Hand-over note: crop spraying drone

The customer builds field equipment for a large tractor manufacturer, which sells it under its own name and reopens the price every year. It needs a battery-powered multirotor drone for spraying liquid fertiliser and pesticide on fields too wet or steep for a tractor. Volume is 20,000 a year.

What they asked for:
- 75 L of liquid, up to 100 kg of payload.
- 75 kg at most with battery and an empty tank, because two people lift it over a trailer's side.
- Full thrust of at least 1.5 times the loaded weight, at every corner of the aircraft.
- 25 L/min sprayed in total, and a full tank emptied on one battery charge.
- Ready to fly, it stands inside a 3.6 m square, the width of their farm tracks.
- For transport, one person makes it small by hand, without tools. It then fits a trailer bay 2.0 m wide, 1.5 m long and 1.1 m high.
- 52 V supply, to suit their charging trailers. Batteries are changed by hand between flights.
- Their filling nozzle is 120 mm across and must enter the tank opening. What it brings is not always clean.
- 1,000 flying hours, with corrosive mist all day and a hose-down each evening.
- It must know how much liquid is left, and must not start with anything unlocked.

Price: they pay 7,800 euros and expect three per cent off each year. Our cost, battery included, has to start below 6,500 euros. Hand work that grows with volume will sink us in the second year.

On our side: we are a die-casting and plastic moulding shop with machining and assembly. Solid plastic much over 6 mm thick cools too slowly for our presses, and we have no moulds that unscrew, so any thread in a moulding is cut afterwards.

The designer's answer:

**What has to be lifted**

I start from the take-off mass. My weights add up to 82 kg with battery, of which eight motors are 18.4 kg and the battery 14.7 kg. With 100 kg of payload that makes 182 kg, or 1,785 N. Four corners then carry 446 N each.

The 3.6 m square limits the rotors. Eight single rotors on equal arms could be 1.0 m across at most, which gives 6.3 m² of disc. Four discs of 1,574 mm give 7.8 m². Induced power goes with one over the root of area, so the eight cost 11% more, and four more folding arms besides. Four single rotors would ask about twice the torque of each motor. I put two rotors on each of four arms, turning opposite ways, with their blades 270 mm apart. Neighbouring discs clear each other by about 70 mm.

One pair needs √(446/(2 × 1.2 × 1.95)) = 9.8 m/s of induced speed, so 4.4 kW ideally. At an assumed efficiency of 0.75 that is 2.9 kW a motor, or 18 N·m at 1,540 rpm. A direct-drive outrunner with a 155 × 16 mm stator is rated at 20 N·m, 30 at its peak, and needs no gearbox. The liquid's centre lies 108 mm behind the rotors' centre, so the rear motors work at about 19 N·m.

**Blades at 320,000 a year**

Hand-laid carbon blades would be lighter, but sixteen per drone is just the labour that the price forbids. I mould them in PA6-GF30. They are 14.5 mm thick at the shank, too thick for one shot, so a spar a third as thick is moulded first and the blade over it. A 430 g blade with its centre of mass about 0.34 m out pulls 0.43 × 0.34 × 208² = 6.3 kN at 1,990 rpm, where the motor reaches its peak torque. Each blade turns on a 12 mm steel stud, and an aluminium bridge ties the two studs together above the roots.

In forward flight the stiff rotor rocks its hub once a turn, by up to 40 N·m; that is an estimate still to be tested. Two 6004 bearings 24 mm apart then see 1.7 kN each. With a rating of 9.4 kN they last (9.4/1.7)³ = 170 million turns, about 1,800 hours at hovering speed.

**Arms that fold halfway**

At peak torque a pair lifts 446 × 30/18 = 743 N. A rear arm hinged at the frame would put 743 × 0.93 = 691 N·m on its hinge. Halfway along, 540 mm from the rotors, it is 401 N·m, so I fold there.

The tubes are bought carbon. Aluminium of the same size would add nearly 2 kg, and I'm already over the mass. The outer tube, 56 × 2 mm, sees 401/4.42 = 91 MPa at the fold. The inner one, 66 × 2.5 mm, sees 743 × 0.93/7.63 = 91 MPa where a rear arm leaves its corner. Bolt holes at top and bottom raise both, so drilled tubes have to be proved at this load.

The hinge pin stands upright on one side and a latch stud pulls on the other. Under thrust the faces tip about their upper edge, 40 mm above the axis, so pin and stud share 401/0.04 = 10 kN, of which the stud takes 4.8. It is set to only 4.5 kN, so the lower edges part at full thrust. The setting has to rise above 4.8, and the thread's fatigue be worked out, before release. I size the latch for 5.7 kN to cover gusts: 284 MPa in an M6 thread, against 450 for cold-worked stainless. An eccentric handle goes past dead centre, a sprung catch hooks it, and an inductive sensor sees it only when shut. Motors don't start otherwise.

Forks, roots and motor blocks are A380 die-castings. Their sockets are bored for a 0.1 mm glue gap all round, and a cross bolt backs up each bond.

**A frame round the battery**

Four beams and four cast corners make a ring, and the battery drops into it. All beams are sawn from one 6061 channel, so there is one extrusion die. The corners are alike above and below, so one casting serves left and right. An 8 mm pin between each pair of M5 screws carries the flange's force. Welding the ring would save screws but add skilled labour and straightening.

The pack has 14 cells in series, 52 V and 41 Ah. Four tapered pegs centre it before the blades of its socket meet, and a sprung bolt locks it. Laden hover takes about 560 A. The battery terminal stands at the middle of two 16 × 3 mm copper busbars, so each half carries 280 A, or 5.8 A/mm² in the full section and 280/(9.8 × 3) = 9.5 beside the payload socket's pin. How warm that gets under the potting has to be worked out. Busbars and board lie potted in a cast well in the nose, safe from the hose. Arm leads run through corner, tube and hinge to two controllers in a finned case on each outer arm, with slack in the tubes for the fold.

**Liquid**

The tank is HDPE, rotationally moulded with a 4.5 mm wall. Blow moulding is quicker, but would thin the deep belly and its recesses. It rests on the tips of four load cells, which weigh the liquid, and rubber mounts take up its tolerance. The cells are clamped to two cross tubes between the bent skid hoops, so in flight the legs pull on the frame. The strainer is 164 mm wide inside at the top and 139 at its floor. Neck, caps, tee and collars are moulded plain and their threads turned.

Two magnet-coupled pumps without shaft seals feed spinning discs of 60 mm. At 15,000 rpm, two discs sharing 25 L/min of fertiliser (1.33 kg/L) would each need 0.278 × 0.03² × 1,571 = 0.39 N·m, over their motors' 0.38. Four need 0.20 each. They hang on two folding booms under the rear rotors' wash, the outer pair 1.88 m apart. A sprung sleeve locks each boom open or folded.

**Putting it together**

Tank, load cells, cross tubes and pumps are built first. The centre frame, with its skid hoops and nose, is lowered over them and joined by split tee shells. Then come arms, motors and blades, the plugs, the hood, the booms and last the battery. An outer arm comes off for service once its leads are unplugged under the hood, its latch is open and its hinge pin is drawn. The latch sensor stays on the inner arm but shares the signal plug, so its lead has to be freed too. A blade needs only its bridge taken off.

**Check against the note**

- 75 L and 100 kg: I estimate 77 L to the brim, which is a thin margin. To be tested on the first tanks.
- 75 kg: missed, at 82 kg. Glass-filled blades and cast arm fittings are the price of low labour. 7 kg must come out of blades, fittings and battery before any blade or casting mould is cut; where, and at what cost in labour or flying time, has to be worked out, with a pack that still gives the current for laden hover and full thrust. Until then the pack is lifted separately, which leaves 82 − 14.7 = 67.3 kg.
- 1.5 times the weight: to be tested. I work out 1.55 at the rear, which is the worst corner, but that rests on the assumed efficiency. Those motors hover within about 5% of their rating, so hot days need testing.
- 25 L/min: to be tested.
- One tank per charge: spraying for 3 minutes at a falling weight takes about 18 of 41 Ah. The flight out and back is to be tested.
- 3.6 m square: met, about 3.26 m over the rotors.
- Trailer bay: height met, 973 mm at the radar tower. I lay the folded blades out at about 1.75 × 1.25 m; to be tested with real handling.
- Folding and battery change by hand: no tools needed, with handles, sleeves and a thumb bolt, but the effort isn't shown. At an assumed friction of 0.15, cam and pin alone ask 4.8 × 0.15 × (12 + 7) = 14 N·m at the least setting that will do, or about 120 N at a latch handle's end; the full force is to be measured. In the box, though not in the model yet, come a lashing strap for the folded arms, 6.5 m long for a way round of at most 2 × (1.75 + 1.25) = 6.0 m, and eight rubber loops, which tie each rotor's folded blades to their holder. How they hold on the road is to be tested.
- 52 V: met by the pack, 14 × 3.7 = 51.8 V. Full, it stands at 14 × 4.2 = 59 V; the customer has to say whether the trailers charge to that.
- 120 mm nozzle: met, 139 mm at the narrowest. Dirt meets 1.5 mm slots in the strainer and 0.8 mm ones in the outlet filter; how soon they clog is to be tested.
- Knowing the liquid, and no start unlocked: met for the arms, by load cells and latch sensors. The booms and the battery's bolt have no sensor, so missed there. Both boom sleeves and the bolt need sensors that block the start like the arms'. All three are plastic, which an inductive sensor doesn't see, so a target, a seat and a lead have to be worked out for each, and the booms' sensors must tell open from folded.
- 1,000 hours: the bearings reach it on paper; blades, castings and seals are to be tested, in mist and under the hose. The motors' cooling air draws spray over bare A380 bases, which need a coating first.
- 6,500 euros: not costed. Parts, hand work and the yearly three per cent have to be priced before release. Moulded blades, the shared extrusion and the shared corner castings serve it.

One more danger: a shorted arm lead could burn before the battery's fuse blows, as that one has to pass 1,300 A. So each arm's socket on the busbars holds a 300 A fuse, just over the arm's peak of 280 A. Whether it breaks the current of a full pack is to be tested. I line most of the holes and edges that the leads pass, and the cast passages in the rear corners with a tapered rubber sleeve each. The sleeve leaves 22 mm free, as a 12 mm plug has to pass beside the other pole's 9 mm lead. The cast window in each boom knuckle, where hose and lead move with the fold, is still bare and needs a liner.

Neither the lock sensors nor the saving of 7 kg is in the model that follows, and both hold up its release.

design.py (build123d, millimetres) builds the pieces and their assembly, and ends with product, the parts list, where each made piece names the folder of its shop programs. Its other words: bodies: what moves as one, the first standing still; joins: how the copies of a body hold; joints: a tree, each at 0 in the pose drawn; stops: copies that meet at the end of a range; springs: their two ends; cables: drawn only; order: each copy with the way it comes from, and how far; show: about six seconds of the product at work; carries: the load of its use; yearly: how many are made in a year; spec: the ratings, loads, sizes and flows of such a product; drives: what moves each axis; tools: tool points with their payload; balances: it walks, flies, swims or balances. Part 1 of 5:

FILE: design.py
"""Coaxial crop spraying drone with a 75 L tank and four atomizers. The nose points to -y;"right" is +x."""
import math
from collections import namedtuple
from functools import cache

from build123d import *


DRAFT = 1.0
CORE_DRAFT = 1.5
SHUT_OFF = 3  # draft where steel shuts on steel
STOCK = 0.4  # left on cast faces that are machined
BOND = 0.2  # play of a bonded or bolted tube in its socket
LEAD_IN = 0.5
SEAM = 127  # where a round face closes, clear of the partings
PITCH = {3: 0.5, 4: 0.7, 5: 0.8, 6: 1.0, 8: 1.25, 10: 1.5, 12: 1.75}  # ISO 261 coarse
CLEAR = {3: 3.4, 4: 4.5, 5: 5.5, 6: 6.6, 8: 9.0}  # ISO 273 medium
CAP_HEAD = {3: (5.5, 2.5), 4: (7, 3), 5: (8.5, 4), 6: (10, 5)}  # ISO 4762: head, key
BUTTON_HEAD = {3: (5.7, 2), 4: (7.6, 2.5), 5: (9.5, 3), 6: (10.5, 4)}  # ISO 7380: head, key
LOCK_NUT = {5: (8, 4.7, 6.2), 6: (10, 5.2, 7), 12: (18, 10.8, 14.4)}  # ISO 7040: flats, hexagon, height
CLINCH_NUT = {4: (5.4, 7.9), 5: (6.4, 8.7)}  # hole, body
PLAIN_WASHER = {12: (13, 24, 2.5), 16: (17, 30, 3)}  # ISO 7089: bore, outside, thickness

# Motor: z runs from the face of the motor block toward the blades
BEARING_BORE, BEARING_RACE, BEARING_SEAL, BEARING_D, BEARING_W = 20, 27, 35, 42, 12  # 6004
BEARING_Z, OUTER_SPACER, INNER_SPACER = (5, 29), (37, 41), (20.6, 25)
SPACER_L = BEARING_Z[1] - BEARING_Z[0] - BEARING_W
CLIP_Z, CLIP_GROOVE_D, CLIP_GROOVE_W, CLIP_T = 41, 44.5, 1.85, 1.75  # DIN 472
BASE_PILOT_D, BASE_PILOT_H, BASE_FOOT_D, BASE_FLOOR, BASE_TOP, BASE_GRIP_D = 62, 2, 92, 5, 45.5, 109
BASE_BOLT_R, BASE_LEAD_R, BASE_PARTING, TERMINAL_Z = 36, 38, 24, 30
STATOR_D, STATOR_H, STATOR_BORE, STATOR_Z, STATOR_SLOTS = 155, 16, 110, 26, 36
BELL_D, BELL_BORE, BELL_Z, BELL_TOP, MAGNETS = 168, 162, 20, 48, 42
CAP_PARTING, CAP_RIM_TOP, CAP_SPIGOT_Z, HUB_D, HUB_Z, HUB_TOP, SPOKES = 49, 57, 44, 28, 44, 58, 8
SPOKE_R, SPOKE_T, SPOKE_TOP, SPOKE_FILLET, VANE_R, STUD_SPOKE_T, STUD_BOSS_D = 82, 4.2, 72, 4, 77, 7.4, 30
CROWN_D, NUT_WELL_D, WELL_DRAIN_D, WELL_DRAIN_ANGLE = 38, 29.5, 3, 1.5 * 360 / SPOKES  # the spokes run at full depth into a crown round the nut
SHAFT_HEAD_D, SHAFT_SEAT_D, SHAFT_FLATS, SHAFT_HEX_Z, SHAFT_THREAD, SHAFT_END = 26, 17, 14, 53, 12, 79
COVER_D, COVER_BORE, COVER_Z, COVER_TOP, COVER_WALL, COVER_BAR, COVER_WINDOWS, WINDOW_PITCH = 182, 174, 50, 76, 2, 1.6, 5, 24
GUARD_D, GUARD_H, GUARD_WALL, GUARD_SLOTS = 168, 12.5, 1.6, 48
STUD_R, STUD_D, STUD_THREAD, STUD_HEAD_Z, STUD_BOSS_TOP, STUD_END = 57, 12, 8, 68, 77, 116
STUD_RELIEF_D, STUD_RELIEF_L = 6.4, 2  # it lets the nut run down to the shoulder
STUD_KNURL_L = 7  # a straight knurl under the head, pitch 0.8, rolled up to 12.3, holds the stud while its nut is tightened to 20 N m
WASHER_D, WASHER_T, ROOT_D, ROOT_T = 42, 1.5, 46, 17
DISC_SPRING_D, DISC_SPRING_T, DISC_SPRING_H = 25, 0.9, 1.2  # 1.6 high when free: it presses the blade root with 700 N
BRIDGE_T, BRIDGE_SEAT, BRIDGE_W, BRIDGE_LEG_X, BRIDGE_LEG_T, BRIDGE_LEG_H = 6, 5.2, 40, 25, 8, 13
BLADE_Z = STUD_BOSS_TOP + WASHER_T + ROOT_T / 2
BRIDGE_Z = STUD_BOSS_TOP + 2 * WASHER_T + ROOT_T
STUD_SHOULDER = BRIDGE_Z + BRIDGE_SEAT + DISC_SPRING_H  # the nut is tightened on steel
ROTOR_D = 1574
BLADE_LAND, BLADE_CREST, BLADE_CAMBER = 1.2, 0.22, 0.04
SPAR_END, SPAR_SHARE, SPAR_HUB_D, SPAR_WEB, SPAR_RIM, SPAR_RIM_H = 630, 1 / 3, 21, 5.2, (31, 38), 11  # the blade is moulded over a spar, so that each shot is thin enough
PIP_D, PIP_ROWS = 4, (90, 195, 320, 480, 560)  # pips centre the spar in the second mould
# Blade sections: distance from the stud, leading edge, trailing edge, height of the chord line, thickness, pitch, share of aerofoil
BLADE_ROWS = [(0, 20, -20, 0, 14.5, 0, 0), (30, 20, -20, 0, 14.5, 0, 0), (60, 21, -22, 0, 14, 2, 0.1), (90, 23, -27, -0.5, 13.5, 7, 0.45),
              (120, 26, -38, -1.5, 13, 14, 0.85), (155, 29, -52, -2, 12.5, 17, 1), (195, 30, -58, -1.5, 12, 17, 1), (250, 30, -56, 0, 11.5, 15, 1),
              (320, 28, -52, 2, 10.5, 13, 1), (400, 26, -46, 5, 9.5, 11, 1), (480, 23, -41, 8.5, 8.5, 9, 1), (560, 20, -36, 12.5, 7, 8, 1),
              (630, 17, -32, 17, 6, 7, 1), (680, 14, -30, 20.5, 5, 6, 1), (710, 9, -29, 22.5, 4, 6, 1), (ROTOR_D / 2 - STUD_R, 0, -28, 24, 2.5, 6, 1)]

# Arms: x runs outward along the tube
OUTER_TUBE_D, OUTER_TUBE_WALL, INNER_TUBE_D, INNER_TUBE_WALL = 56, 2, 66, 2.5
ARM_REACH, TUBE_SETBACK, TUBE_PAST_AXIS = 540, 2, 46  # fold face to rotor axis
FRONT_ROLL, REAR_ROLL, WEDGE = 2, -4, 2
BLOCK_L, BLOCK_W, BLOCK_H, BLOCK_CHAMFER, BLOCK_BOLT_X, BLOCK_LEAD_Z = 56, 48, 48, 15, -36, 30  # halves
ESC_X, ESC_L, ESC_W, ESC_RIM, ESC_TOP, ESC_WALL, ESC_FINS, ESC_FIN_H, ESC_PORT_X = -178, 76, 58, 33.5, 78, 2.5, 13, 9, -35.5
ESC_UNIT_H, HOOD_W, HOOD_L, HOOD_DEPTH = 36, ESC_W + 3, 60, 26  # saddle and strap form a hood that stands over the tube
ESC_BOLTS, SADDLE_BOLTS = ([(j * x, k * 39) for j in (1, -1) for k in (1, -1)] for x in (66, 50))
BAND_X, HOLDER_X, BUMPER_W, FRONT_FOLD = 160, -272, 36.5, 142.8  # a folded front arm stops with its soft plug on the rear arm
HOLDER_PLAN = [(20, 36), (42, 16), (48, -24), (66, -62), (57, -67), (33, -33), (14, -36)]  # a rear holder's upper half, with a horn that splays away from the controllers
# A front holder's horns sweep along the arm: the folded rear motors lie beside them
UPPER_HORN = [(10, 28), (2, 50), (-18, 68), (-26, 60), (-14, 46), (-10, 28)]
LOWER_HORN = [(10, -28), (0, -50), (-26, -72), (-70, -94), (-74, -85), (-34, -60), (-16, -44), (-10, -28)]
HOLDER_T, HOLDER_HUB_D, HORN_T, HORN_W, HORN_LEAN = 6, OUTER_TUBE_D + 9, 6, 26, 10
FOLD, PIVOT_Y, PIVOT_D, KNUCKLE_D, FORK_H, FORK_GAP, SPACER_T, FORK_L, ROOT_L, GUSSET_ANGLE = 145, 50, 10, 22, 40, 21.5, 1.4, 85, 58, 214
FORK_BOLT_X, FORK_BOLT_H, ROOT_BOLT_X, ROOT_BOLT_H = -62, 45, 30, 40
LATCH_Y, LATCH_PIN_X, LATCH_LINK, LATCH_PIN_D, LATCH_H, LATCH_SLOT, HANDLE_L, CAM_R, CAM_AT = -55, 20, 75, 14, 16, 5, 114, 12, (3, -0.5)
LATCH_EYE_D = 2 * LATCH_PIN_D
PIVOT_HEAD_H, PIVOT_KEY, PIVOT_KEY_DEPTH = 3.5, 5, 3  # a hexagon socket holds the hinge pin while its screw is tightened
LATCH_FINE = 0.75  # one end of the stud is fine and one coarse, so that a turn sets the latch by 0.25 mm
HANDLE_X = LATCH_PIN_X - LATCH_LINK
REST_D, REST_H, REST_SHANK, REST_Z, REST_GROOVE, REST_LIP = 10, 2, 5, 11, 12, 3.4  # hardened buttons on which the cam bears
REST_X, REST_Y = HANDLE_X + CAM_AT[0] + CAM_R + REST_H, LATCH_Y + CAM_AT[1]
# The safety catch, in the handle's axes, and the sensor, in the fold's
HANDLE_WALL, HANDLE_FLOOR, SHELF = 2.5, 3, (7, 11)
CATCH_AT, CATCH_PIN_D, CATCH_SWING, CATCH_SHANK, CATCH_PAD, CATCH_SPRING_X = (-24.5, -2), 3, 15, (2.3, 6.3), -5.5, -17.5
CATCH_SPRING_D, CATCH_SPRING_WIRE, CATCH_SPRING_L, SPRING_PEG_D = 6.5, 0.6, HANDLE_FLOOR - CATCH_AT[1] - CATCH_PAD, 4.8
SENSOR_X, SENSOR_D, SENSOR_PITCH, SENSOR_L, SENSOR_GAP = HANDLE_X - 38, 8, 1, 13, 0.8
SENSOR_Y = LATCH_Y + HANDLE_FLOOR + HANDLE_WALL + SENSOR_GAP

# Centre frame: its own axes lie in the plane of the arms, which dips toward the nose
ARM_PLANE_Z, NOSE_DIP = 703, 2.3
CORNER_H, BEAM_WALL, BEAM_FLANGE, BEAM_SCREW = 40, 3, 43, 22  # half the corner's height; the screws' distance from the beam's back
BEAM_H = CORNER_H + BEAM_WALL
SIDE_BEAM_X, SIDE_BEAM_Y, SIDE_BEAM_L, SIDE_SCREWS = 215, -104, 148, (35, 65)
FRONT_BEAM_Y, REAR_BEAM_Y, CROSSBEAM_L, CROSS_SCREWS = -179, 11, 294, (108, 138)
CORNER_WALL_H, CORNER_SEAT_H, FRAME_PIN_D, FRAME_PIN_L = CORNER_H - 0.7, CORNER_H - 0.1, 8, 16  # a pin between each pair of screws carries the flange's force
SOCKET_L, SOCKET_BOLT_X, CORNER_RIB, CORNER_PORT = 85, 72, 5, (-12.2, -38.8, 0)
CORNER_WAY = [(12, -76), (13.5, -24)]  # the passage for a rear arm's leads: radius and place of its ends; lined, it still passes a plug beside a lead
RIB_SWELL_W, RIB_SWELL_L = 9.2, 17  # each rib swells to the width of its first boss, through which the flange pulls
Arm = namedtuple("Arm", "node angle length")  # the socket's floor, the heading, and the way from there to the fold
ARMS = {"Front": Arm((165, -234), -42, 346), "Rear": Arm((212, 28), 52, 475)}
CORNER_PLANS = {"Front": [(96, -183), (176, -183), (176, -127), (211, -127), (211, -186), (252, -225), (182, -302), (96, -223.5)],
                "Rear": [(96, 15), (176, 15), (176, -81), (211, -81), (211, -30), (243, 4), (243 + 43 / math.tan(math.radians(ARMS["Rear"].angle)), 47), (211, 98), (172, 98), (155, 53), (96, 53)]}
AZIMUTHS = {("Front", 1): (-31, -13), ("Front", -1): (1, 50), ("Rear", 1): (-28, 17), ("Rear", -1): (-19, 90)}  # of the upper and lower blades
# Landing gear: each hoop lies in a plane that leans inward
SKID_D, SKID_WALL, SKID_BEND_R, SKID_X, SKID_LEAN = 35, 1.5, 75, 365, 14
LEG_FOOT_Y, LEG_RAKE = {"Front": -340, "Rear": 532}, {"Front": 9, "Rear": -35}
SKID_STEP_Y, SKID_STEP_H, SKID_STEP_ANGLE = (-180, 312), 45, 25
CROSS_TUBE_D, CROSS_TUBE_WALL, CROSS_TUBE_Z, CROSS_TUBE_GAP = 30, 2, {"Front": 384, "Rear": 312}, 25
TEE_WALL, TEE_SLEEVE, TEE_BRANCH, TEE_LEG_BOLT, TEE_TUBE_BOLT, TEE_FLANGE_X, TEE_FLANGE_T, TEE_GAP = 3, 50, 68, 36, 52, 35, 7, 0.5
LEG_SEAT, LEG_SOCKET_L, LEG_SOCKET_FLOOR, LEG_FLANGE_T, LEG_BOLT_Z, LEG_SLEEVE_AT = 43.5, 78, 20, 6.5, 58, 225
LEG_SCREWS = [(x, y) for x in (-14, 14) for y in (-27.5, 27.5)]
BOOM_FLANGE_D, BOOM_BOLT_R, BRACKET_TAB = 80, 32, 43
# Battery
BATTERY_W, BATTERY_Y, BATTERY_Z, BATTERY_HEAD_W, BATTERY_SHOULDER = 310, (-152, 0), (-175, 104), 360, 68
PLUG_W, PLUG_Y, PLUG_BLADE_H, PLUG_SCREW = 45, -135, 18, (39, -24)  # half the battery socket's width, its rear face, its blades and screws
PEG_AT, PEG_D, PEG_H, PEG_TIP, GUIDE_SCREW_Y = (BATTERY_W / 2 + 13, 28), 14, 32, 7, 14  # the pegs centre the pack 7 mm before the blades meet it
BOLT_W, BOLT_H, BOLT_AXIS, BOLT_Y, BOLT_TRAVEL, BOLT_TAB, BOLT_SPRING_X, HOUSING_SCREW_X = 15, 10, 4, (-4, 33), 5, (18, 22), 8, 27  # the battery's lock

# Nose, in the frame's axes. The facets' corners are given by the centres of their radii
NOSE_R, NOSE_WALL, NOSE_SEAM, NOSE_BROW, NOSE_EAVES, NOSE_TOP, NOSE_BOTTOM = 5, 2.4, -41, 22, 50, 90, -77
CHEEK_START, CHEEK_ANGLE, CHEEK_LEAN, CHEEK_L, BROW_BACK = (66, -397), 37, 2, 162, -30
TOWER_Y, TOWER_D, TOWER_WALL, TOWER_TAPER, TOWER_TOP, TOWER_CAP_H, PLINTH_H, RADAR_D, RADAR_BOLT_R = -298, 124, 2, 0.8, 280, 20, 4, 108, 46
RTK_AT, RTK_D, RTK_H, TURRET_D, TURRET_TOP = (168, -210), 40, 28, 58, 102
SHELL_SCREW_X, CHEEK_SCREW, SCANNER_AT, PANEL_SCREW = 60, (14, 16), (105, 54), (50, -30)
BELLY_SCREWS, ROD_AT, ROD_L = [(99, -258), (99, -325)], (99, -290), 112
BELLY_EDGE, BELLY_PLAN = -56, [(154, -360), (154, -209), (149, -203)]
CAMERA_Y, CAMERA_Z, CAMERA_W = -342, -100, 24
SHOULDER_PLAN = [(184, -308), (259, -225), (238, -176), (238, -30), (284, 48), (213, 104), (168, 104), (146, 58)]  # at its eaves
SHOULDER_EDGE = [(200, -320), (200, -175), (188, -175), (188, -53), (159, -53), (159, 8), (37, 8), (37, 120)]  # round nose, battery and its lock
SHOULDER_RIM, SHOULDER_EAVES, SHOULDER_TOP, SHOULDER_CHAMFER, SHOULDER_R, SHOULDER_BLEND, SHOULDER_WELL_D = 6, 47, 57, 12, 10, 8, 12
TRAY_SCREWS, TRAY_T, WELL_GAP, WELL_RIM, POTTING_TOP = (28, 74), 2.6, 2, -21.5, -23  # board and busbars lie potted in a well
BOARD_Y, BOARD_Z, BOARD_T = -314, -31, 1.6
BOARD_PLAN = [(66, -70), (88, -52), (88, 70)]  # its right half
MODULE_X, MODULE_Y, MODULE_EAR, STANDOFF_H = (-47, 0, 47), -42, 22, 15
BOARD_SCREWS = [(s * x, y) for x, y in ((82, 12), (32, 64.5), (82, 64.5)) for s in (1, -1)]
SOCKET_ROW = -5
SOCKETS = {"scanner": -79, "radio": -62, "radar": -38, "avionics": -19, "signals": 0, "data": 19, "spray": 40, "camera": 76}
MODULE_H = {"radio": 22, "avionics": 34, "spray": 26}
BUSBAR_L, BUSBAR_W, BUSBAR_T, BUSBAR_Y, PAYLOAD_X, POWER_X = 168, 16, 3, (28, 50), 32, {"Front": 73, "Rear": 52}
HARNESS_X, HARNESS_Z, HARNESS_HOLE, BATTERY_BUSH_X, BATTERY_LEAD_Z, PAYLOAD_HOLE = 68, -6, 28, 17, -12, (PAYLOAD_X, -230)

# Tank, 75 L: a round dome on a belly whose shoulders overhang its waist
TANK_R, RECESS_R, CREASE_R, TANK_WALL, TANK_Y, TANK_TOP, OUTLET_Y = 30, 9, 10, 4.5, 230, 755, 175  # TANK_Y: the mould's parting, through the filler
DOME_R, DOME_FOOT_R = 56, 40
DOME_ROWS = [(385, 178, 176, 226), (TANK_TOP, 166, 166, 166)]  # height, half width, reach ahead of the parting and behind it
BELLY_R, BELLY_END_R, BELLY_FACES = 32, 24, (90, 42, -31, -6, -82)  # the way each face looks: deck, chamfer, underside of the shoulder, flank, floor
# Sections of the belly: y, the deck's height, the shoulder's tip, the foot of the flank
BELLY_ROWS = [(-237, 513, (214, 468), (156, 292)), (-20, 516, (218, 474), (164, 204)), (TANK_Y, 520, (222, 480), (170, 196)), (298, 519, (221, 480), (169, 198))]
TANK_SUMP = [(106, TANK_Y, 260), (100, TANK_Y, 189.4), (96, 60, 250), (88, 120, 190.6), (102, 245, 258), (98, 245, 189.6)]  # the centres of its corner radii
NECK_D, NECK_PITCH, NECK_WELD, NECK_TOP, OUTLET_WELD = 208, 3, 759, 781, 160
NECK_THREAD, NECK_RELIEF, NECK_PARTING, NECK_LEDGE, LEDGE_BORE = 182, 5.5, 8, -5.5, 168  # the cap screws into the neck, over a ledge for the strainer
CAP_GASKET = NECK_THREAD + 1, NECK_THREAD + 14
CABLE_GROOVE_Y, FRONT_GROOVE_Y, FRONT_RECESS_Y, REAR_CHANNEL_Y, TANK_BACK_Y = -219, -207, -165, 255, BELLY_ROWS[-1][0]
CELL_X, CELL_LEDGE, CELL_TIP, CELL_DRAFT, BOSS_D, BOSS_H = {"Front": 110, "Rear": 104}, 28, 74, 2, 20, 10
CELL_POCKET, MOUNT_D, MOUNT_H, CELL_END_WALL = 62, 16, 15, 7  # rubber mounts take up the tank's tolerance and growth
CLAMP_L, CLAMP_W, CLAMP_BACK, CLAMP_BOLT, CLAMP_UNIT_SCREW = 28, 26, 20, 21, 19  # halves
CLAMP_PLATE, CLAMP_BOSS_H, CLAMP_PIN_D = 4, 10, 5  # the pin carries a load cell's moment into the cross tube
CAP_D, CAP_FACETS, CAP_FLANGE, CAP_WALL, CAP_PLUG, DISH_D, DISH_FLOOR_D, DISH_FLOOR, VENT_R = 200, 24, 4, 3, 20, 174, 160, -23, 52
METER_Z, METER_EAR, SENSOR_PLATE_Z, STRAP_X, STRAP_Z, FLOAT_Z, VALVE_X = 392, 34.5, 338, 88, 224, 213, 180
PLATE_SCREWS = [(34, -30), (-34, -30)]  # between lamp and vision unit
# Pumps: z runs outward from the middle of the tee
PUMP_Z, UNION_D, UNION_BORE, UNION_FACE, GASKET_T, COLLAR_L, FILTER_D, FILTER_L, DRAIN_THREAD = 92, 44, 29, 38, 2, 16, 52, 48, 12
UNION_PITCH, UNION_THREAD, UNION_FLOOR, STUB_D, COLLAR_Z, COLLAR_ROOM, COLLAR_THREAD, SQUEEZE = 2, 8.5, 29.5, 35.6, 30.5, 12.5, 9.5, 0.5
RING_GROOVE_D, RING_GROOVE_W, RING_D, RING_T, FILTER_FLOOR, FILTER_WALL = 34, 1.6, 40, 1.3, -23, 2
STUB_END, RING_Z = UNION_FLOOR + GASKET_T, COLLAR_Z + COLLAR_ROOM - RING_T
VOLUTE_D, VOLUTE_BORE, VOLUTE_Z, VOLUTE_RIM, PUMP_PORT, PUMP_BOLT_R, PUMP_MOTOR_D, PUMP_END = 62, 55, 54, 72, (40, 20, 63), 34.5, 58, 146
# Booms: x runs outward from the pivot
BOOM_SWEEP, BOOM_FOLD, BOOM_REACH, BOOM_PIVOT, BOOM_D, BOOM_WALL, BOOM_EYE_H, BOOM_EAR_T = 25, 113.5, 640, 33, 25, 2, 16, 5
BOOM_TUBE_X, KNUCKLE_L, STOP_R, SLEEVE_D, LINER_L, RIVET_HOLE, RIVET_SEAT = (62, 480), 100, 27, 54, 16, 4.1, 16
QUADRANT_R, NOTCH_W, NOTCH_R, LOCK_TRAVEL, SLEEVE_END, SLEEVE_WEB = 42, 10, 34, 9, 131, 2.5  # the sleeve's tongues lock the boom open and folded
LOCK_SPRING_D, LOCK_SPRING_WIRE, LOCK_SPRING_L = 29.5, 1.6, 26
HEAD_RIM, HEAD_TOP, HEAD_WALL, HEAD_D, HEAD_RIVETS, ATOMIZER_D, DISC_Z, DISC_D, DISC_VANES, SHROUD_D = -14, 14, 2.4, 56, (-200, -178), 52, -86, 60, 18, 86
HANGER_X, HANGER_DROP, HANGER_SLEEVE, HANGER_WALL, HANGER_GAP, HANGER_EAR_H, HANGER_BOSS_H = 300, 115, (-97, -17), 3, 0.5, 5.5, 11  # the inner atomizer's place on the boom, and its clamp
HANGER_STEM = [(-72, HANGER_DROP - 2), (-46, HANGER_DROP - 2), (-28, -3), (-46, -3)]  # the centres of its corner radii

# Cables and hoses, by their diameters
BATTERY_LEAD, ARM_LEAD, PHASE_LEAD, DRIVE_LEAD, SIGNAL_LEAD, COAX, HOSE = 16, 9, 5, 5, 3.2, 2, 13
PHASE_HOLE, PORT_HOLE, SENSOR_HOLE, BUSH_WALL = 14, 25, 10, 1.5


# ---------------------------------------------------------------- features that many pieces share
CUT, KEEP = Mode.SUBTRACT, Mode.INTERSECT
UP, DOWN, PLUS_X, MINUS_X, PLUS_Y, MINUS_Y = (0, 0, 1), (0, 0, -1), (1, 0, 0), (-1, 0, 0), (0, 1, 0), (0, -1, 0)
BOTH = (1, -1)
Drilling = namedtuple("Drilling", "at along d depth thread ream fine", defaults=(0, False, 0))  # with a thread depth, d is the thread's size; fine: its pitch, if not coarse


def sin(a):
    return math.sin(math.radians(a))


def cos(a):
    return math.cos(math.radians(a))


def tan(a):
    return math.tan(math.radians(a))


def polar(r, a):
    return r * cos(a), r * sin(a)


def rect(x0, x1, y0, y1):
    return [(x0, y0), (x1, y0), (x1, y1), (x0, y1)]


def outline(points, r=0):
    """A sketch through points, its corners rounded by r."""
    area = sum(a[0] * b[1] - a[1] * b[0] for a, b in zip(points, [*points[1:], points[0]]))
    with BuildSketch() as sketch:
        Polygon(*(points if area > 0 else points[::-1]), align=None)
        if r:
            fillet(sketch.vertices(), r)
    return sketch.face()


def pad(points, z0, z1, draft=0.0, r=0, at=Plane.XY):
    """The outline extruded from z0 to z1, narrowing by the draft."""
    face = outline([(x, y if z1 > z0 else -y) for x, y in points], r)
    solid = extrude(face, abs(z1 - z0), taper=draft, mode=Mode.PRIVATE).solid()
    return solid.moved(at.location * Pos(0, 0, z0) * Rot(0 if z1 > z0 else 180, 0, 0))


def block(x0, x1, y0, y1, z0, z1, r=0):
    return pad(rect(x0, x1, y0, y1), z0, z1, r=r)


def pads(points, z0, z1, parting=0.0, draft=DRAFT, r=0, at=Plane.XY):
    """The outline drafted both ways from a parting."""
    return pad(points, parting, z0, draft, r, at).fuse(pad(points, parting, z1, draft, r, at))


def turned(profile, at=Plane.XY):
    """The (radius, height) profile revolved."""
    return revolve(Plane.XZ * outline(profile), Axis.Z, mode=Mode.PRIVATE).solid().moved(at.location * Rot(0, 0, SEAM))


def peg(d, z0, z1, draft=0.0, on=(0, 0), at=Plane.XY):
    """A round of d at z0 that narrows toward z1."""
    return turned([(0, z0), (d / 2, z0), (d / 2 - abs(z1 - z0) * tan(draft), z1), (0, z1)]).moved(at.location * Pos(*on))


def pegs(d, z0, z1, parting=0.0, draft=DRAFT, on=(0, 0), at=Plane.XY):
    """A round drafted both ways from a parting; a negative draft gives a cored hole."""
    ends = [(d / 2 - abs(z - parting) * tan(draft), z) for z in (z0, z1)]
    return turned([(0, z0), ends[0], (d / 2, parting), ends[1], (0, z1)]).moved(at.location * Pos(*on))


def ring(inner, outer, z0, z1, at=Plane.XY):
    return turned(rect(inner / 2, outer / 2, z0, z1), at)


def seat(d, floor, mouth, at=Plane.XY):
    """A bore with a lead-in at its mouth."""
    return turned([(0, floor), (d / 2, floor), (d / 2, mouth - math.copysign(LEAD_IN, mouth - floor)), (d / 2 + LEAD_IN, mouth), (0, mouth)], at)


def cored(d, floor, mouth, at=Plane.XY):
    """The same bore as it is cast, with draft and stock."""
    return peg(d - 2 * STOCK, mouth, floor, CORE_DRAFT, at=at)


def mirrored(points):
    """The points and their mirror images in x."""
    return [*points, *((-p[0], *p[1:]) for p in reversed(points))]


def faceted(points, r):
    """A convex body of flat facets: the points are the centres of its corner radii."""
    core = ConvexPolyhedron(points, mode=Mode.PRIVATE).solid().clean()
    return core.offset_3d([], r)


def cross_bolt(centre, out, near, far, d):
    """A clearance hole into the wall that looks along out, and a thread in the wall opposite."""
    c, o = Vector(centre), Vector(out)
    return [Drilling(tuple(c + o * near), tuple(-o), CLEAR[d], 0.6 * near), Drilling(tuple(c - o * far), tuple(o), d, 0.6 * far + 4, 0.55 * far)]


def drill(holes):
    """Drills, reams and taps the piece in hand."""
    cuts = []
    for h in holes:
        r = (h.d - (h.fine or PITCH[h.d])) / 2 if h.thread else h.d / 2
        top = [(r, h.thread), (h.d / 2, h.thread), (h.d / 2, -1)] if h.thread else [(r, -1)]
        cuts.append(turned([(0, -1), (0, h.depth), (r, h.depth - 0.6 * r), *top], Plane(h.at, z_dir=h.along)))
    add(cuts, mode=CUT)


def cove(piece, r, *levels):
    """Rounds the inside corners of the piece in hand that lie at these heights."""
    corners = []
    for face in piece.faces().filter_by(Axis.Z):
        if any(abs(face.center().Z - z) < 0.01 for z in levels):
            up = face.normal_at().Z
            walls = [f for f in piece.faces() if (f.bounding_box().center().Z - face.center().Z) * up > 0.01]
            corners += [e for e in face.edges() if any(e in wall.edges() for wall in walls)]
    fillet(corners, r)


def rounded(solid, r, height):
    """The solid, with the edges at this height rounded."""
    return solid.fillet(r, solid.edges().filter_by_position(Axis.Z, height - 0.01, height + 0.01))


def make_tube(d, wall, length, holes=()):
    with BuildPart() as tube:
        add(ring(d - 2 * wall, d, 0, length, Plane.YZ))
        if holes:
            drill(holes)
    return tube.part


def make_ring(inner, outer, height):
    with BuildPart() as part:
        with BuildSketch():
            Circle(outer / 2)
            Circle(inner / 2, mode=CUT)
        extrude(amount=height)
    return part.part


# ---------------------------------------------------------------- standard parts
def hexagon(flats):
    return [polar(flats / 2 / cos(30), 60 * k) for k in range(6)]


def make_cap_screw(d, length):
    head, key = CAP_HEAD[d]
    with BuildPart() as screw:
        add(turned([(0, -length), (d / 2, -length), (d / 2, 0), (head / 2, 0), (head / 2, d), (0, d)]))
        add(pad(hexagon(key), d, 0.45 * d), mode=CUT)
    return screw.part


def make_button_screw(d, length):
    head, key = BUTTON_HEAD[d]
    with BuildPart() as screw:
        add(turned([(0, -length), (d / 2, -length), (d / 2, 0), (head / 2, 0), (head / 2, 0.15 * d), (0.45 * d, 0.55 * d), (0, 0.55 * d)]))
        add(pad(hexagon(key), d, 0.1 * d), mode=CUT)
    return screw.part


def make_lock_nut(d):
    flats, body, height = LOCK_NUT[d]
    with BuildPart() as nut:
        add([pad(hexagon(flats), 0, body), peg(0.93 * flats, body, height, 15)])
        add(peg(d, 0, height), mode=CUT)
    return nut.part


def bush(hole, length, flange, wall=BUSH_WALL, rim=BUSH_WALL):
    """A soft liner for a cable hole, its flange on z = 0."""
    r = hole / 2
    with BuildPart() as part:
        add(turned([(r - wall, -length), (r + 0.2, -length), (r + 0.2, 0), (flange / 2, 0), (flange / 2 - 0.4, rim), (r - wall + 1, rim), (r - wall, 0)]))
    return part.part


def coil(d, wire, length):
    return make_ring(d - 2 * wire, d, length)


def make_plain_washer(d):
    return make_ring(*PLAIN_WASHER[d])


def make_flange_nut():
    with BuildPart() as nut:
        add([turned([(0, 0), (8.95, 0), (8.95, 1.2), (6.4, 2.4), (0, 2.4)]), pad(hexagon(13), 1, 7.6), peg(12, 7.6, 9.4, 15)])
        add(peg(STUD_THREAD, 0, 9.4), mode=CUT)
    return nut.part


def make_disc_spring():
    r, bore = DISC_SPRING_D / 2, STUD_D / 2 + 0.1
    with BuildPart() as spring:
        add(turned([(r, 0), (r, DISC_SPRING_T), (bore, DISC_SPRING_H), (bore, DISC_SPRING_H - DISC_SPRING_T)]))
    return spring.part


def make_spring_pin(d, length):
    with BuildPart() as pin:
        add(ring(0.6 * d, d + 0.02, -length / 2, length / 2))
        add(block(-0.3, 0.3, -d, 0, -length, length), mode=CUT)
    return pin.part


# ---------------------------------------------------------------- motor and rotor
BASE_BOLTS = mirrored([polar(BASE_BOLT_R, s * 32) for s in BOTH])
BASE_HOLES = [*(Drilling((*p, 0), UP, CLEAR[6], 8) for p in BASE_BOLTS), Drilling((-BASE_LEAD_R, 0, 0), UP, PHASE_HOLE, 10)]
CAP_HOLES = [*(Drilling((s * STUD_R, 0, STUD_BOSS_TOP), DOWN, STUD_D, 16, ream=True) for s in BOTH),
             *(Drilling((0, s * STUD_R, COVER_TOP - COVER_WALL), DOWN, 4, 14, 10) for s in BOTH),
             Drilling((*polar(CROWN_D / 2, WELL_DRAIN_ANGLE), HUB_TOP + 2), (*polar(-1, WELL_DRAIN_ANGLE), 0), WELL_DRAIN_D, 8)]
BRIDGE_HOLES = [Drilling((s * STUD_R, 0, BRIDGE_T), DOWN, STUD_D, 12, ream=True) for s in BOTH]
# What the lathe cuts, as (radius, height)
BASE_FOOT = [(17, -BASE_PILOT_H), (BASE_PILOT_D / 2 - 0.55, -BASE_PILOT_H), (BASE_PILOT_D / 2 - 0.05, LEAD_IN - BASE_PILOT_H), (BASE_PILOT_D / 2 - 0.05, 0),
             (BASE_FOOT_D / 2, 0), (BASE_FOOT_D / 2, GUARD_WALL), (BASE_GRIP_D / 2, GUARD_WALL), (BASE_GRIP_D / 2, 13), (58, 13)]
BASE_STATOR_SEAT = [(STATOR_BORE / 2 - 1.53, STATOR_Z + STATOR_H + 1), (STATOR_BORE / 2 - 0.03, STATOR_Z + STATOR_H - LEAD_IN), (STATOR_BORE / 2 - 0.03, STATOR_Z),
                    (57.1, STATOR_Z), (57.1, 21), (59, 21)]
BASE_BEARING_SEAT = [(BEARING_D / 2 + 1.5, BASE_TOP + 1), (BEARING_D / 2 - 0.012, BASE_TOP - LEAD_IN), (BEARING_D / 2 - 0.012, BEARING_Z[0]), (17, BEARING_Z[0])]  # N7
CAP_SPIGOT = [(BELL_BORE / 2 - 1.53, CAP_SPIGOT_Z - 1), (BELL_BORE / 2 - 0.03, CAP_SPIGOT_Z + LEAD_IN), (BELL_BORE / 2 - 0.03, BELL_TOP),
              (BELL_D / 2 - 0.4, BELL_TOP), (BELL_D / 2 - 0.4, CAP_PARTING + 1.6), (BELL_D / 2 + 1, CAP_PARTING + 1.6)]
HUB_BORE = [(SHAFT_SEAT_D / 2 + 1.5, HUB_Z - 1), (SHAFT_SEAT_D / 2, HUB_Z + LEAD_IN), (SHAFT_SEAT_D / 2, SHAFT_HEX_Z), (SHAFT_FLATS / 2, SHAFT_HEX_Z),
            (SHAFT_FLATS / 2, HUB_TOP + 1), (6.4, HUB_TOP + 1)]
# Every shoulder but the head stands back by 0.5, so that the nut clamps hub, inner rings and spacer
SHAFT_HEX = (SHAFT_HEX_Z - 0.5, HUB_TOP - 0.5)
SHAFT_TIP = [(SHAFT_THREAD / 2 - 1.2, SHAFT_END), (SHAFT_THREAD / 2, SHAFT_END - 1.2), (SHAFT_THREAD / 2, SHAFT_HEX[1])]
SHAFT_PROFILE = [(SHAFT_SEAT_D / 2 - 0.31, SHAFT_HEX[0]), (SHAFT_SEAT_D / 2 - 0.01, SHAFT_HEX[0] - LEAD_IN), (SHAFT_SEAT_D / 2 - 0.01, CLIP_Z - 0.5),
                 (BEARING_BORE / 2 - LEAD_IN, CLIP_Z - 0.5), (BEARING_BORE / 2 + 0.005, CLIP_Z - 1.5), (BEARING_BORE / 2 + 0.005, BEARING_Z[0]),
                 (SHAFT_HEAD_D / 2, BEARING_Z[0]), (SHAFT_HEAD_D / 2, BEARING_Z[0] - 4)]


def make_motor_base(as_cast=False):
    with BuildPart() as base:
        add(turned([(18.4, -BASE_PILOT_H - STOCK), (BASE_PILOT_D / 2 + STOCK, -BASE_PILOT_H - STOCK), (BASE_PILOT_D / 2 + 0.6, -STOCK), (BASE_FOOT_D / 2 + STOCK, -STOCK),
                    (BASE_FOOT_D / 2 + 0.6, GUARD_WALL - STOCK), (BASE_GRIP_D / 2 + STOCK, GUARD_WALL - STOCK), (55.4, 21), (57.5, BASE_PARTING - 1), (57.6, BASE_PARTING),
                    (57.4, STATOR_Z + STOCK), (STATOR_BORE / 2 + 0.7, STATOR_Z + STOCK), (STATOR_BORE / 2 + 0.3, STATOR_Z + STATOR_H), (52.8, STATOR_Z + STATOR_H),
                    (51.8, BASE_FLOOR + 1.5), (50.3, BASE_FLOOR), (26.5, BASE_FLOOR), (25, BASE_FLOOR + 1.5), (24.2, BASE_TOP), (BEARING_D / 2 - 0.3, BASE_TOP),
                    (19.6, BEARING_Z[0] + STOCK), (18, BEARING_Z[0] + STOCK)]))
        if not as_cast:
            add(turned([*BASE_FOOT, (58, -5), (17, -5)]), mode=CUT)
            add(turned([*BASE_STATOR_SEAT, (59, BASE_STATOR_SEAT[0][1])]), mode=CUT)
            add(turned([*BASE_BEARING_SEAT, (17, BASE_TOP + 1)]), mode=CUT)
            add(peg(CLIP_GROOVE_D, CLIP_Z, CLIP_Z + CLIP_GROOVE_W), mode=CUT)
            drill(BASE_HOLES)
    return base.part


def make_stator():
    with BuildPart() as stator:
        with BuildSketch(Plane.XY.offset(STATOR_Z)):
            Circle(STATOR_D / 2)
            Circle(STATOR_BORE / 2, mode=CUT)
            with PolarLocations(STATOR_D / 2, STATOR_SLOTS):
                Rectangle(4, 3, mode=CUT)
        extrude(amount=STATOR_H)
        for z, way in ((STATOR_Z, -1), (STATOR_Z + STATOR_H, 1)):  # potted end turns
            add(turned([(61, z), (75, z), (72, z + 4.5 * way), (63, z + 4.5 * way)]))
        top = STATOR_Z + STATOR_H
        add([block(-65, 7 - BASE_LEAD_R, -9, 9, top + 0.4, top + 4), block(-9 - BASE_LEAD_R, 7 - BASE_LEAD_R, -12, 12, TERMINAL_Z, top + 4)])  # phase socket
    return stator.part


def make_magnet_ring():
    with BuildPart() as bell:
        add(ring(BELL_BORE, BELL_D, BELL_Z, BELL_TOP))
        with BuildSketch(Plane.XY.offset(STATOR_Z)):
            Circle(BELL_BORE / 2 + 1)
            RegularPolygon(STATOR_D / 2 + 0.6, MAGNETS, major_radius=False, mode=CUT)
        extrude(amount=STATOR_H)
    return bell.part


def cap_pockets():
    """For the studs' heads, and for the shaft's seat."""
    return [*(peg(21, CAP_PARTING, STUD_HEAD_Z, 2.5, (s * STUD_R, 0)) for s in BOTH), cored(SHAFT_SEAT_D, SHAFT_HEX_Z - STOCK, HUB_Z - 1)]


def make_rotor_cap(as_cast=False):
    with BuildPart() as cap:
        add(turned([(78.4, CAP_SPIGOT_Z), (BELL_BORE / 2 + 0.3, CAP_SPIGOT_Z), (BELL_BORE / 2 + 0.5, BELL_TOP - STOCK), (BELL_D / 2 - 0.1, BELL_TOP - STOCK),
                    (BELL_D / 2, CAP_PARTING), (BELL_D / 2 - 0.2, CAP_RIM_TOP), (80, CAP_RIM_TOP), (78, CAP_PARTING)]))
        add(turned([(0, HUB_Z - STOCK), (HUB_D / 2 - 0.2, HUB_Z - STOCK), (HUB_D / 2, CAP_PARTING - 1), (HUB_D / 2 + 1, CAP_PARTING), (0, CAP_PARTING)]))
        with BuildSketch(Plane.XY.offset(CAP_PARTING)) as star:
            Circle(CROWN_D / 2)
            with PolarLocations(SPOKE_R / 2, SPOKES):  # the spokes pump the cooling air
                Rectangle(SPOKE_R, SPOKE_T)
            Rectangle(2 * SPOKE_R, STUD_SPOKE_T)
            with GridLocations(2 * STUD_R, 0, 2, 1):
                Circle(STUD_BOSS_D / 2 + 0.5)
            fillet(star.vertices().filter_by(lambda v: math.hypot(v.X, v.Y) < VANE_R), SPOKE_FILLET)
        extrude(amount=SPOKE_TOP - CAP_PARTING, taper=CORE_DRAFT)
        add(turned([(VANE_R, SPOKE_TOP), (VANE_R + 2, HUB_TOP + 1), (SPOKE_R + 1, HUB_TOP + 1), (SPOKE_R + 1, SPOKE_TOP)]), mode=CUT)
        add(rounded(peg(NUT_WELL_D, SPOKE_TOP, HUB_TOP, 3), 1.5, HUB_TOP), mode=CUT)
        add([peg(STUD_BOSS_D, CAP_PARTING, STUD_BOSS_TOP, 1.5, (s * STUD_R, 0)) for s in BOTH])
        add([peg(9.6, CAP_PARTING, COVER_TOP - COVER_WALL, 1.5, (0, s * STUD_R)) for s in BOTH])
        add([*cap_pockets(), peg(SHAFT_FLATS - 0.6, HUB_TOP, SHAFT_HEX_Z - STOCK, 2.5)], mode=CUT)
        if not as_cast:
            add(turned([*CAP_SPIGOT, (BELL_D / 2 + 1, CAP_SPIGOT_Z - 1)]), mode=CUT)
            add([peg(HUB_D + 4, HUB_Z - 1, HUB_Z), turned([(0, HUB_Z - 1), *HUB_BORE, (0, HUB_TOP + 1)])], mode=CUT)
            add(pad(hexagon(SHAFT_FLATS + 0.2), HUB_Z, HUB_TOP), mode=CUT)
            drill(CAP_HOLES)
    return cap.part


def make_motor_shaft():
    with BuildPart() as shaft:
        add([turned([(0, profile[0][1]), *profile, (0, profile[-1][1])]) for profile in (SHAFT_PROFILE, SHAFT_TIP)])
        add(pad(hexagon(SHAFT_FLATS), *SHAFT_HEX))  # the bell holds the shaft while a socket tightens its nut
    return shaft.part


def make_bearing_spacer():
    return make_ring(*OUTER_SPACER, SPACER_L)


def make_shaft_spacer():
    return make_ring(*INNER_SPACER, SPACER_L)


def make_bearing_inner_ring():
    return make_ring(BEARING_BORE, BEARING_RACE, BEARING_W)


def make_bearing_outer_ring():
    with BuildPart() as race:
        add([ring(BEARING_SEAL, BEARING_D, 0, BEARING_W), ring(BEARING_RACE + 0.1, BEARING_SEAL, 0.4, BEARING_W - 0.4)])
    return race.part


def make_bearing_circlip():
    with BuildPart() as clip:
        add(ring(CLIP_GROOVE_D - 8, CLIP_GROOVE_D, 0, CLIP_T))
        add(block(0, 30, -4, 4, 0, CLIP_T), mode=CUT)
    return clip.part


def cover_room():
    return peg(COVER_BORE, COVER_Z, COVER_TOP - COVER_WALL, DRAFT)


def make_cooling_cover():
    high = (COVER_TOP - COVER_WALL - COVER_Z) / 2
    wide = WINDOW_PITCH - COVER_BAR
    with BuildPart() as cover:
        add(peg(COVER_D, COVER_Z, COVER_TOP))
        add(cover_room(), mode=CUT)
        windows = []
        for k in range(COVER_WINDOWS):
            y = (k - COVER_WINDOWS // 2) * WINDOW_PITCH
            windows += [pad(rect(y - wide / 2, y + wide / 2, z + COVER_BAR, z + high), COVER_D / 2 + 1, 58, 0.6, at=Plane.YZ) for z in (COVER_Z, COVER_Z + high)]
        with PolarLocations(0, 4):
            add(windows, mode=CUT)
        with BuildSketch(Plane.XY.offset(COVER_TOP)):
            Circle(14)
            with GridLocations(2 * STUD_R, 0, 2, 1):
                Circle(14.6)
            with GridLocations(0, 2 * STUD_R, 1, 2):
                Circle(CLEAR[4] / 2)
        extrude(amount=-COVER_WALL, mode=CUT)
    return cover.part


def guard_fairing(inset):
    """A wedge that runs down to the block's wall."""
    rows = ((inset, BLOCK_W + 0.5, 73.5 - inset, 14), (inset - 14, BLOCK_W + 1, BLOCK_W + 6 - inset / 2, 12))
    return Solid.make_loft([(Plane.XY.offset(z) * outline(rect(a + inset, b, inset - w, w - inset))).outer_wire() for z, a, b, w in rows], ruled=True)


def guard_room():
    return turned([(0, GUARD_WALL), (73.6, GUARD_WALL), (76.9, 3.2), (GUARD_D / 2 - 1.7, 11.5), (GUARD_D / 2 - 1.5, GUARD_H), (0, GUARD_H)]).fuse(guard_fairing(GUARD_WALL))


def make_motor_guard():
    with BuildPart() as guard:
        add(turned([(BASE_FOOT_D / 2 + 0.2, 0), (74, 0), (78, 2), (GUARD_D / 2 - 0.1, 11), (GUARD_D / 2, GUARD_H), (BASE_FOOT_D / 2 + 0.2, GUARD_H)]))
        add(guard_fairing(0))
        add(guard_room(), mode=CUT)
        slot = pad(rect(78.6, 82.2, -2.2, 2.2), 1, GUARD_H, DRAFT)
        with PolarLocations(0, GUARD_SLOTS, 180 / GUARD_SLOTS):
            add(slot, mode=CUT)
    return guard.part


STUD_PROFILE = [(8.5, STUD_HEAD_Z - 4), (8.5, STUD_HEAD_Z), (STUD_D / 2 + 0.02, STUD_HEAD_Z), (STUD_D / 2 + 0.02, STUD_BOSS_TOP - 1), (STUD_D / 2 - 0.05, STUD_BOSS_TOP),
                (STUD_D / 2 - 0.05, STUD_SHOULDER - LEAD_IN), (STUD_D / 2 - 0.35, STUD_SHOULDER), (STUD_THREAD / 2, STUD_SHOULDER), (STUD_THREAD / 2, STUD_END - 1), (STUD_THREAD / 2 - 1, STUD_END)]


def make_blade_stud():
    with BuildPart() as stud:
        add(turned([(0, STUD_PROFILE[0][1]), *STUD_PROFILE, (0, STUD_END)]))
        add(ring(STUD_RELIEF_D, STUD_D, STUD_SHOULDER, STUD_SHOULDER + STUD_RELIEF_L), mode=CUT)
    return stud.part


def make_blade_washer():
    return make_ring(STUD_D + 0.3, WASHER_D, WASHER_T)


def make_blade_bridge(as_forged=False):
    reach = STUD_R + BRIDGE_W / 2
    with BuildPart() as bridge:
        add(pads(rect(-reach, reach, -BRIDGE_W / 2, BRIDGE_W / 2), 0, BRIDGE_T, BRIDGE_T / 2, 5, 17))
        for x in (BRIDGE_LEG_X, -BRIDGE_LEG_X):  # the legs stop the folded blades
            add(pad(rect(x - BRIDGE_LEG_T / 2, x + BRIDGE_LEG_T / 2, 3 - BRIDGE_W / 2, BRIDGE_W / 2 - 3), 0, -BRIDGE_LEG_H, 3, 3))
        fillet([e for e in bridge.edges().filter_by_position(Axis.Z, -0.1, 0.1) if abs(e.center().X) < 35 and abs(e.center().Y) < 18], 2)
        fillet(bridge.edges().group_by(Axis.Z)[0] + bridge.edges().group_by(Axis.Z)[-1], 1.5)
        if not as_forged:
            add([peg(DISC_SPRING_D + 1, BRIDGE_SEAT, BRIDGE_T, on=(s * STUD_R, 0)) for s in BOTH], mode=CUT)
            drill(BRIDGE_HOLES)
    return bridge.part


def blade_skins(s, lead, trail, level, thick, pitch, foil, spar=False):
    """Points on the upper and the lower face: an oval shank that blends into a cambered aerofoil."""
    upper, lower = [], []
    front, back, share = (0.09 - 0.05 * foil, 0.91 - foil * (0.61 - 0.035 * thick), SPAR_SHARE) if spar else (0, 1, 1)
    for a in range(0, 361, 24):
        u = front + (back - front) * (math.radians(a) - 0.7 * sin(a)) / math.tau  # closer at the edges
        y, arch = lead + (trail - lead) * u, abs(4 * u * (1 - u))
        wing = math.sqrt(u / BLADE_CREST) * abs((1 - u) / (1 - BLADE_CREST)) ** ((1 - BLADE_CREST) / 2 / BLADE_CREST)
        half = share * (BLADE_LAND + (thick - BLADE_LAND) * (foil * wing + (1 - foil) * arch ** 0.3)) / 2
        z = level + y * tan(pitch) + foil * BLADE_CAMBER * (lead - trail) * arch
        upper.append((s, y, z + half))
        lower.append((s, y, z - half))
    return upper, lower


def curve(points):
    return Edge.make_spline(points, parameters=list(range(len(points))))


def blade_section(row, spar=False):
    upper, lower = blade_skins(*row, spar)
    return Face(Wire([curve(upper), Edge.make_line(upper[-1], lower[-1]), curve(lower[::-1]), Edge.make_line(lower[0], upper[0])]))


@cache
def blade_form():
    """The outside of blade and spar together."""
    with BuildPart() as form:
        loft([blade_section(row) for row in BLADE_ROWS])
        flat = pads(rect(0.6 - ROOT_D / 2, ROOT_D, -ROOT_D, ROOT_D), -ROOT_T, ROOT_T, draft=0.6)  # where the gate is trimmed
        add(pegs(ROOT_D, -ROOT_T / 2, ROOT_T / 2, draft=0.6) & flat)
        add(pegs(STUD_D + 0.15, -ROOT_T / 2, ROOT_T / 2, draft=-0.55), mode=CUT)
    return form.part

@cache
def spar_form():
    """Its hub and pips still stand out of the blade."""
    hub, (inner, outer), web, rim = SPAR_HUB_D / 2, (d / 2 for d in SPAR_RIM), SPAR_WEB / 2, SPAR_RIM_H / 2
    half = [(0, ROOT_T), (hub - 0.3, ROOT_T), (hub, web), (inner, web), (inner + 0.2, rim), (outer - 0.1, rim)]
    with BuildPart() as form:
        loft([blade_section(row, spar=True) for row in BLADE_ROWS if row[0] <= SPAR_END])
        add(turned([*half, (outer, 0), *((r, -z) for r, z in half[::-1])]))
        add(pads(rect(-ROOT_D, -inner - 1, -1.4, 1.4), -1, 2.8))  # it brings the spar's gate to the outside
        for row in BLADE_ROWS:
            if row[0] in PIP_ROWS:
                crest, belly = (Vector(skin[6]) for skin in blade_skins(*row))
                add(pegs(PIP_D, -row[4], row[4], draft=2, at=Plane((crest + belly) / 2)))
    return form.part


def make_blade_spar_ccw():
    with BuildPart() as spar:
        add(spar_form())
        add(blade_form(), mode=KEEP)
    return spar.part


def make_blade_spar_cw():
    with BuildPart() as spar:
        add(make_blade_spar_ccw())
        mirror(about=Plane.XZ, mode=Mode.REPLACE)
    return spar.part


def make_blade_ccw():
    with BuildPart() as blade:
        add(blade_form())
        add(spar_form(), mode=CUT)
    return blade.part


def make_blade_cw():
    with BuildPart() as blade:
        add(make_blade_ccw())
        mirror(about=Plane.XZ, mode=Mode.REPLACE)
    return blade.part


# ---------------------------------------------------------------- arms
BLOCK_FACES = (Pos(0, 0, BLOCK_H) * Rot(-WEDGE, 0, 0), Pos(0, 0, -BLOCK_H) * Rot(180 + WEDGE, 0, 0))
BLOCK_HOLES = [*cross_bolt((BLOCK_BOLT_X, 0, 0), MINUS_Y, BLOCK_W + 1, BLOCK_W + 1, 6),
               *(Drilling((-50.5, 40.5, s * BLOCK_LEAD_Z), (*polar(1, -45), 0), PHASE_HOLE, 11) for s in BOTH)]
ESC_HOLES = [*(Drilling((*p, ESC_RIM), UP, 4, 18, 14) for p in ESC_BOLTS), *(Drilling((ESC_L, s * 24, 44), MINUS_X, PHASE_HOLE, 9) for s in BOTH)]
SADDLE_HOLES = [Drilling((*p, 0.5), UP, 4, 19, 16.2) for p in SADDLE_BOLTS]
FORK_HOLES = [Drilling((0, PIVOT_Y, FORK_H), DOWN, PIVOT_D, 2 * FORK_H + 5, ream=True), *cross_bolt((FORK_BOLT_X, 0, 0), UP, FORK_BOLT_H, FORK_BOLT_H, 6),
              Drilling((SENSOR_X, LATCH_Y + SHELF[0], 0), PLUS_Y, SENSOR_D, 10.5, 6.5, fine=SENSOR_PITCH),
              *(Drilling((REST_X, REST_Y, s * REST_Z), PLUS_X, REST_SHANK, 5.6, ream=True) for s in BOTH)]
ROOT_HOLES = [Drilling((0, PIVOT_Y, FORK_GAP - 1.5), DOWN, PIVOT_D, 2 * FORK_GAP + 3, ream=True), *cross_bolt((ROOT_BOLT_X, 0, 0), UP, ROOT_BOLT_H, ROOT_BOLT_H, 6),
              Drilling((LATCH_PIN_X, LATCH_Y, LATCH_H), DOWN, LATCH_PIN_D, 2 * LATCH_H + 5, ream=True)]
HANDLE_HOLES = [Drilling((0, 0, LATCH_H), DOWN, LATCH_PIN_D, 2 * LATCH_H + 5, ream=True), *(Drilling((*CATCH_AT, s * LATCH_H), (0, 0, -s), CATCH_PIN_D, 5) for s in BOTH)]
PIVOT_HOLES = [Drilling((0, 0, -FORK_H), UP, 6, 20, 15)]
LATCH_PIN_HOLES, HANDLE_PIN_HOLES = ([Drilling((LATCH_PIN_D / 2, 0, 0), MINUS_X, 6, LATCH_PIN_D + 6, LATCH_PIN_D + 2.5, fine=fine)] for fine in (0, LATCH_FINE))
PIVOT_TOP = FORK_H + PIVOT_HEAD_H
PIVOT_PROFILE = [(0, -FORK_H), (4.4, -FORK_H), (PIVOT_D / 2 - 0.025, 1 - FORK_H), (PIVOT_D / 2 - 0.025, FORK_H), (8, FORK_H), (8, PIVOT_TOP - 1), (7, PIVOT_TOP), (0, PIVOT_TOP)]
LATCH_PIN_PROFILE = [(0, -LATCH_H), (6.4, -LATCH_H), (LATCH_PIN_D / 2 - 0.05, 0.6 - LATCH_H), (LATCH_PIN_D / 2 - 0.05, LATCH_H - 0.6), (6.4, LATCH_H), (0, LATCH_H)]


def octagon(x, y, c):
    return mirrored([(x - c, -y), (x, c - y), (x, y - c), (x - c, y)])


def bar(a, b, t):
    """The outline of a rib of thickness t from a to b."""
    n = Vector(a[1] - b[1], b[0] - a[0]).normalized() * t / 2
    return [(a[0] - n.X, a[1] - n.Y), (b[0] - n.X, b[1] - n.Y), (b[0] + n.X, b[1] + n.Y), (a[0] + n.X, a[1] + n.Y)]


def pilots(at, height, depth, d=4.9):
    """Cored holes from above and below, which the drills open."""
    return [peg(d, s * height, s * (height - depth), 2, at) for s in BOTH]


def block_cores():
    return [cored(OUTER_TUBE_D + BOND, 0, s * BLOCK_L, Plane.YZ) for s in BOTH]


def block_pins():
    return [peg(4.8, s * (BLOCK_W + 1), s * (BLOCK_W - 17), 2, (BLOCK_BOLT_X, 0), Plane.XZ) for s in BOTH]


def make_motor_block(as_cast=False):
    high = BLOCK_H + 4
    with BuildPart() as part:
        add(pads(octagon(BLOCK_L + 2, BLOCK_W, BLOCK_CHAMFER), -high, high, r=5))
        add([pad(octagon(BLOCK_L - 2.3, BLOCK_W - 3.2, BLOCK_CHAMFER - 3), s * high, s * 1.5, CORE_DRAFT, 4) for s in BOTH], mode=CUT)
        add([pad(bar((x, y), (x, math.copysign(BLOCK_W - 1, y)), 4.2), s, s * high, 0.8) for x, y in BASE_BOLTS for s in BOTH])
        add([peg(13.6, s, s * high, DRAFT, p) for p in BASE_BOLTS for s in BOTH])
        add(peg(OUTER_TUBE_D + 6, 1 - BLOCK_L, BLOCK_L - 1, at=Plane.YZ))
        add(peg(12, -BLOCK_W - 1, BLOCK_W + 1, on=(BLOCK_BOLT_X, 0), at=Plane.XZ))
        add([pads(rect(-30, 36, s * (BLOCK_W - 1), s * (BLOCK_W + 1)), -3, 3) for s in BOTH])
        add([pads(bar((44.6, s * 45.6), (50.6, s * 39.6), 4), -33, 33) for s in BOTH])  # pads on the outer corners
        add([pin for p in BASE_BOLTS for pin in pilots(p, BLOCK_H + 2, 23)] + block_pins(), mode=CUT)
        add(block(-BLOCK_L, BLOCK_L, -60, 60, -60, 60), mode=KEEP)
        add([face * block(-70, 70, -70, 70, STOCK * as_cast, 20) for face in BLOCK_FACES], mode=CUT)
        if as_cast:
            add(block_cores(), mode=CUT)
        else:
            add(seat(OUTER_TUBE_D + BOND, BLOCK_L, -BLOCK_L, Plane.YZ), mode=CUT)
            for face in BLOCK_FACES:
                add(face * peg(BASE_PILOT_D, 0, -BASE_PILOT_H - 0.5), mode=CUT)
                drill([Drilling((face * Pos(*p)).position, -Plane(face).z_dir, 6, 17, 13) for p in BASE_BOLTS])
            drill(BLOCK_HOLES)
    return part.part


def make_block_plug():
    with BuildPart() as plug:
        shield = [(0, -38), (BUMPER_W, -26), (BUMPER_W, 26), (0, 38), (-BUMPER_W, 26), (-BUMPER_W, -26)]
        add([pad(shield, 0, 1, r=6), pad(shield, 1, 3, 40, 6)])
        add(turned([(25, 0), (25.4, -8), (27.6, -8), ((OUTER_TUBE_D + BOND) / 2 + 0.35, -7), ((OUTER_TUBE_D + BOND) / 2 + 0.45, 0)]))
    return plug.part


def outer_tube(roll):
    start = TUBE_SETBACK - ARM_REACH
    r, out = OUTER_TUBE_D / 2, Vector(0, sin(roll), cos(roll))
    return make_tube(OUTER_TUBE_D, OUTER_TUBE_WALL, TUBE_PAST_AXIS - start, [
        Drilling(Vector(ROOT_BOLT_X - TUBE_SETBACK, 0, 0) + out * r, -out, 6.1, 2 * r + 4), Drilling((BLOCK_BOLT_X - start, -r, 0), PLUS_Y, 6.1, 2 * r + 4),
        Drilling((ESC_X + ESC_PORT_X - start, r, 0), MINUS_Y, PORT_HOLE, 16)])


def make_front_right_tube():
    return outer_tube(FRONT_ROLL)


def make_front_left_tube():
    return outer_tube(-FRONT_ROLL)


def make_rear_right_tube():
    return outer_tube(REAR_ROLL)


def make_rear_left_tube():
    return outer_tube(-REAR_ROLL)


def controller_room():
    return pad(octagon(ESC_L - ESC_WALL, ESC_W - ESC_WALL, 8.5), ESC_RIM, ESC_TOP - ESC_WALL, 2, 4)


def make_controller_case(as_cast=False):
    with BuildPart() as case:
        add(pad(octagon(ESC_L, ESC_W, 10), ESC_RIM, ESC_TOP, 2, 6))
        add(controller_room(), mode=CUT)
        add([peg(9.4, ESC_TOP - ESC_WALL, ESC_RIM, 2, p) for p in ESC_BOLTS])
        fin = pad(rect(-1.3, 1.3, 9 - ESC_W, ESC_W - 9), ESC_TOP, ESC_TOP + ESC_FIN_H, 3)
        with GridLocations(10.5, 0, ESC_FINS, 1):
            add(fin)
        if not as_cast:
            drill(ESC_HOLES)
    return case.part
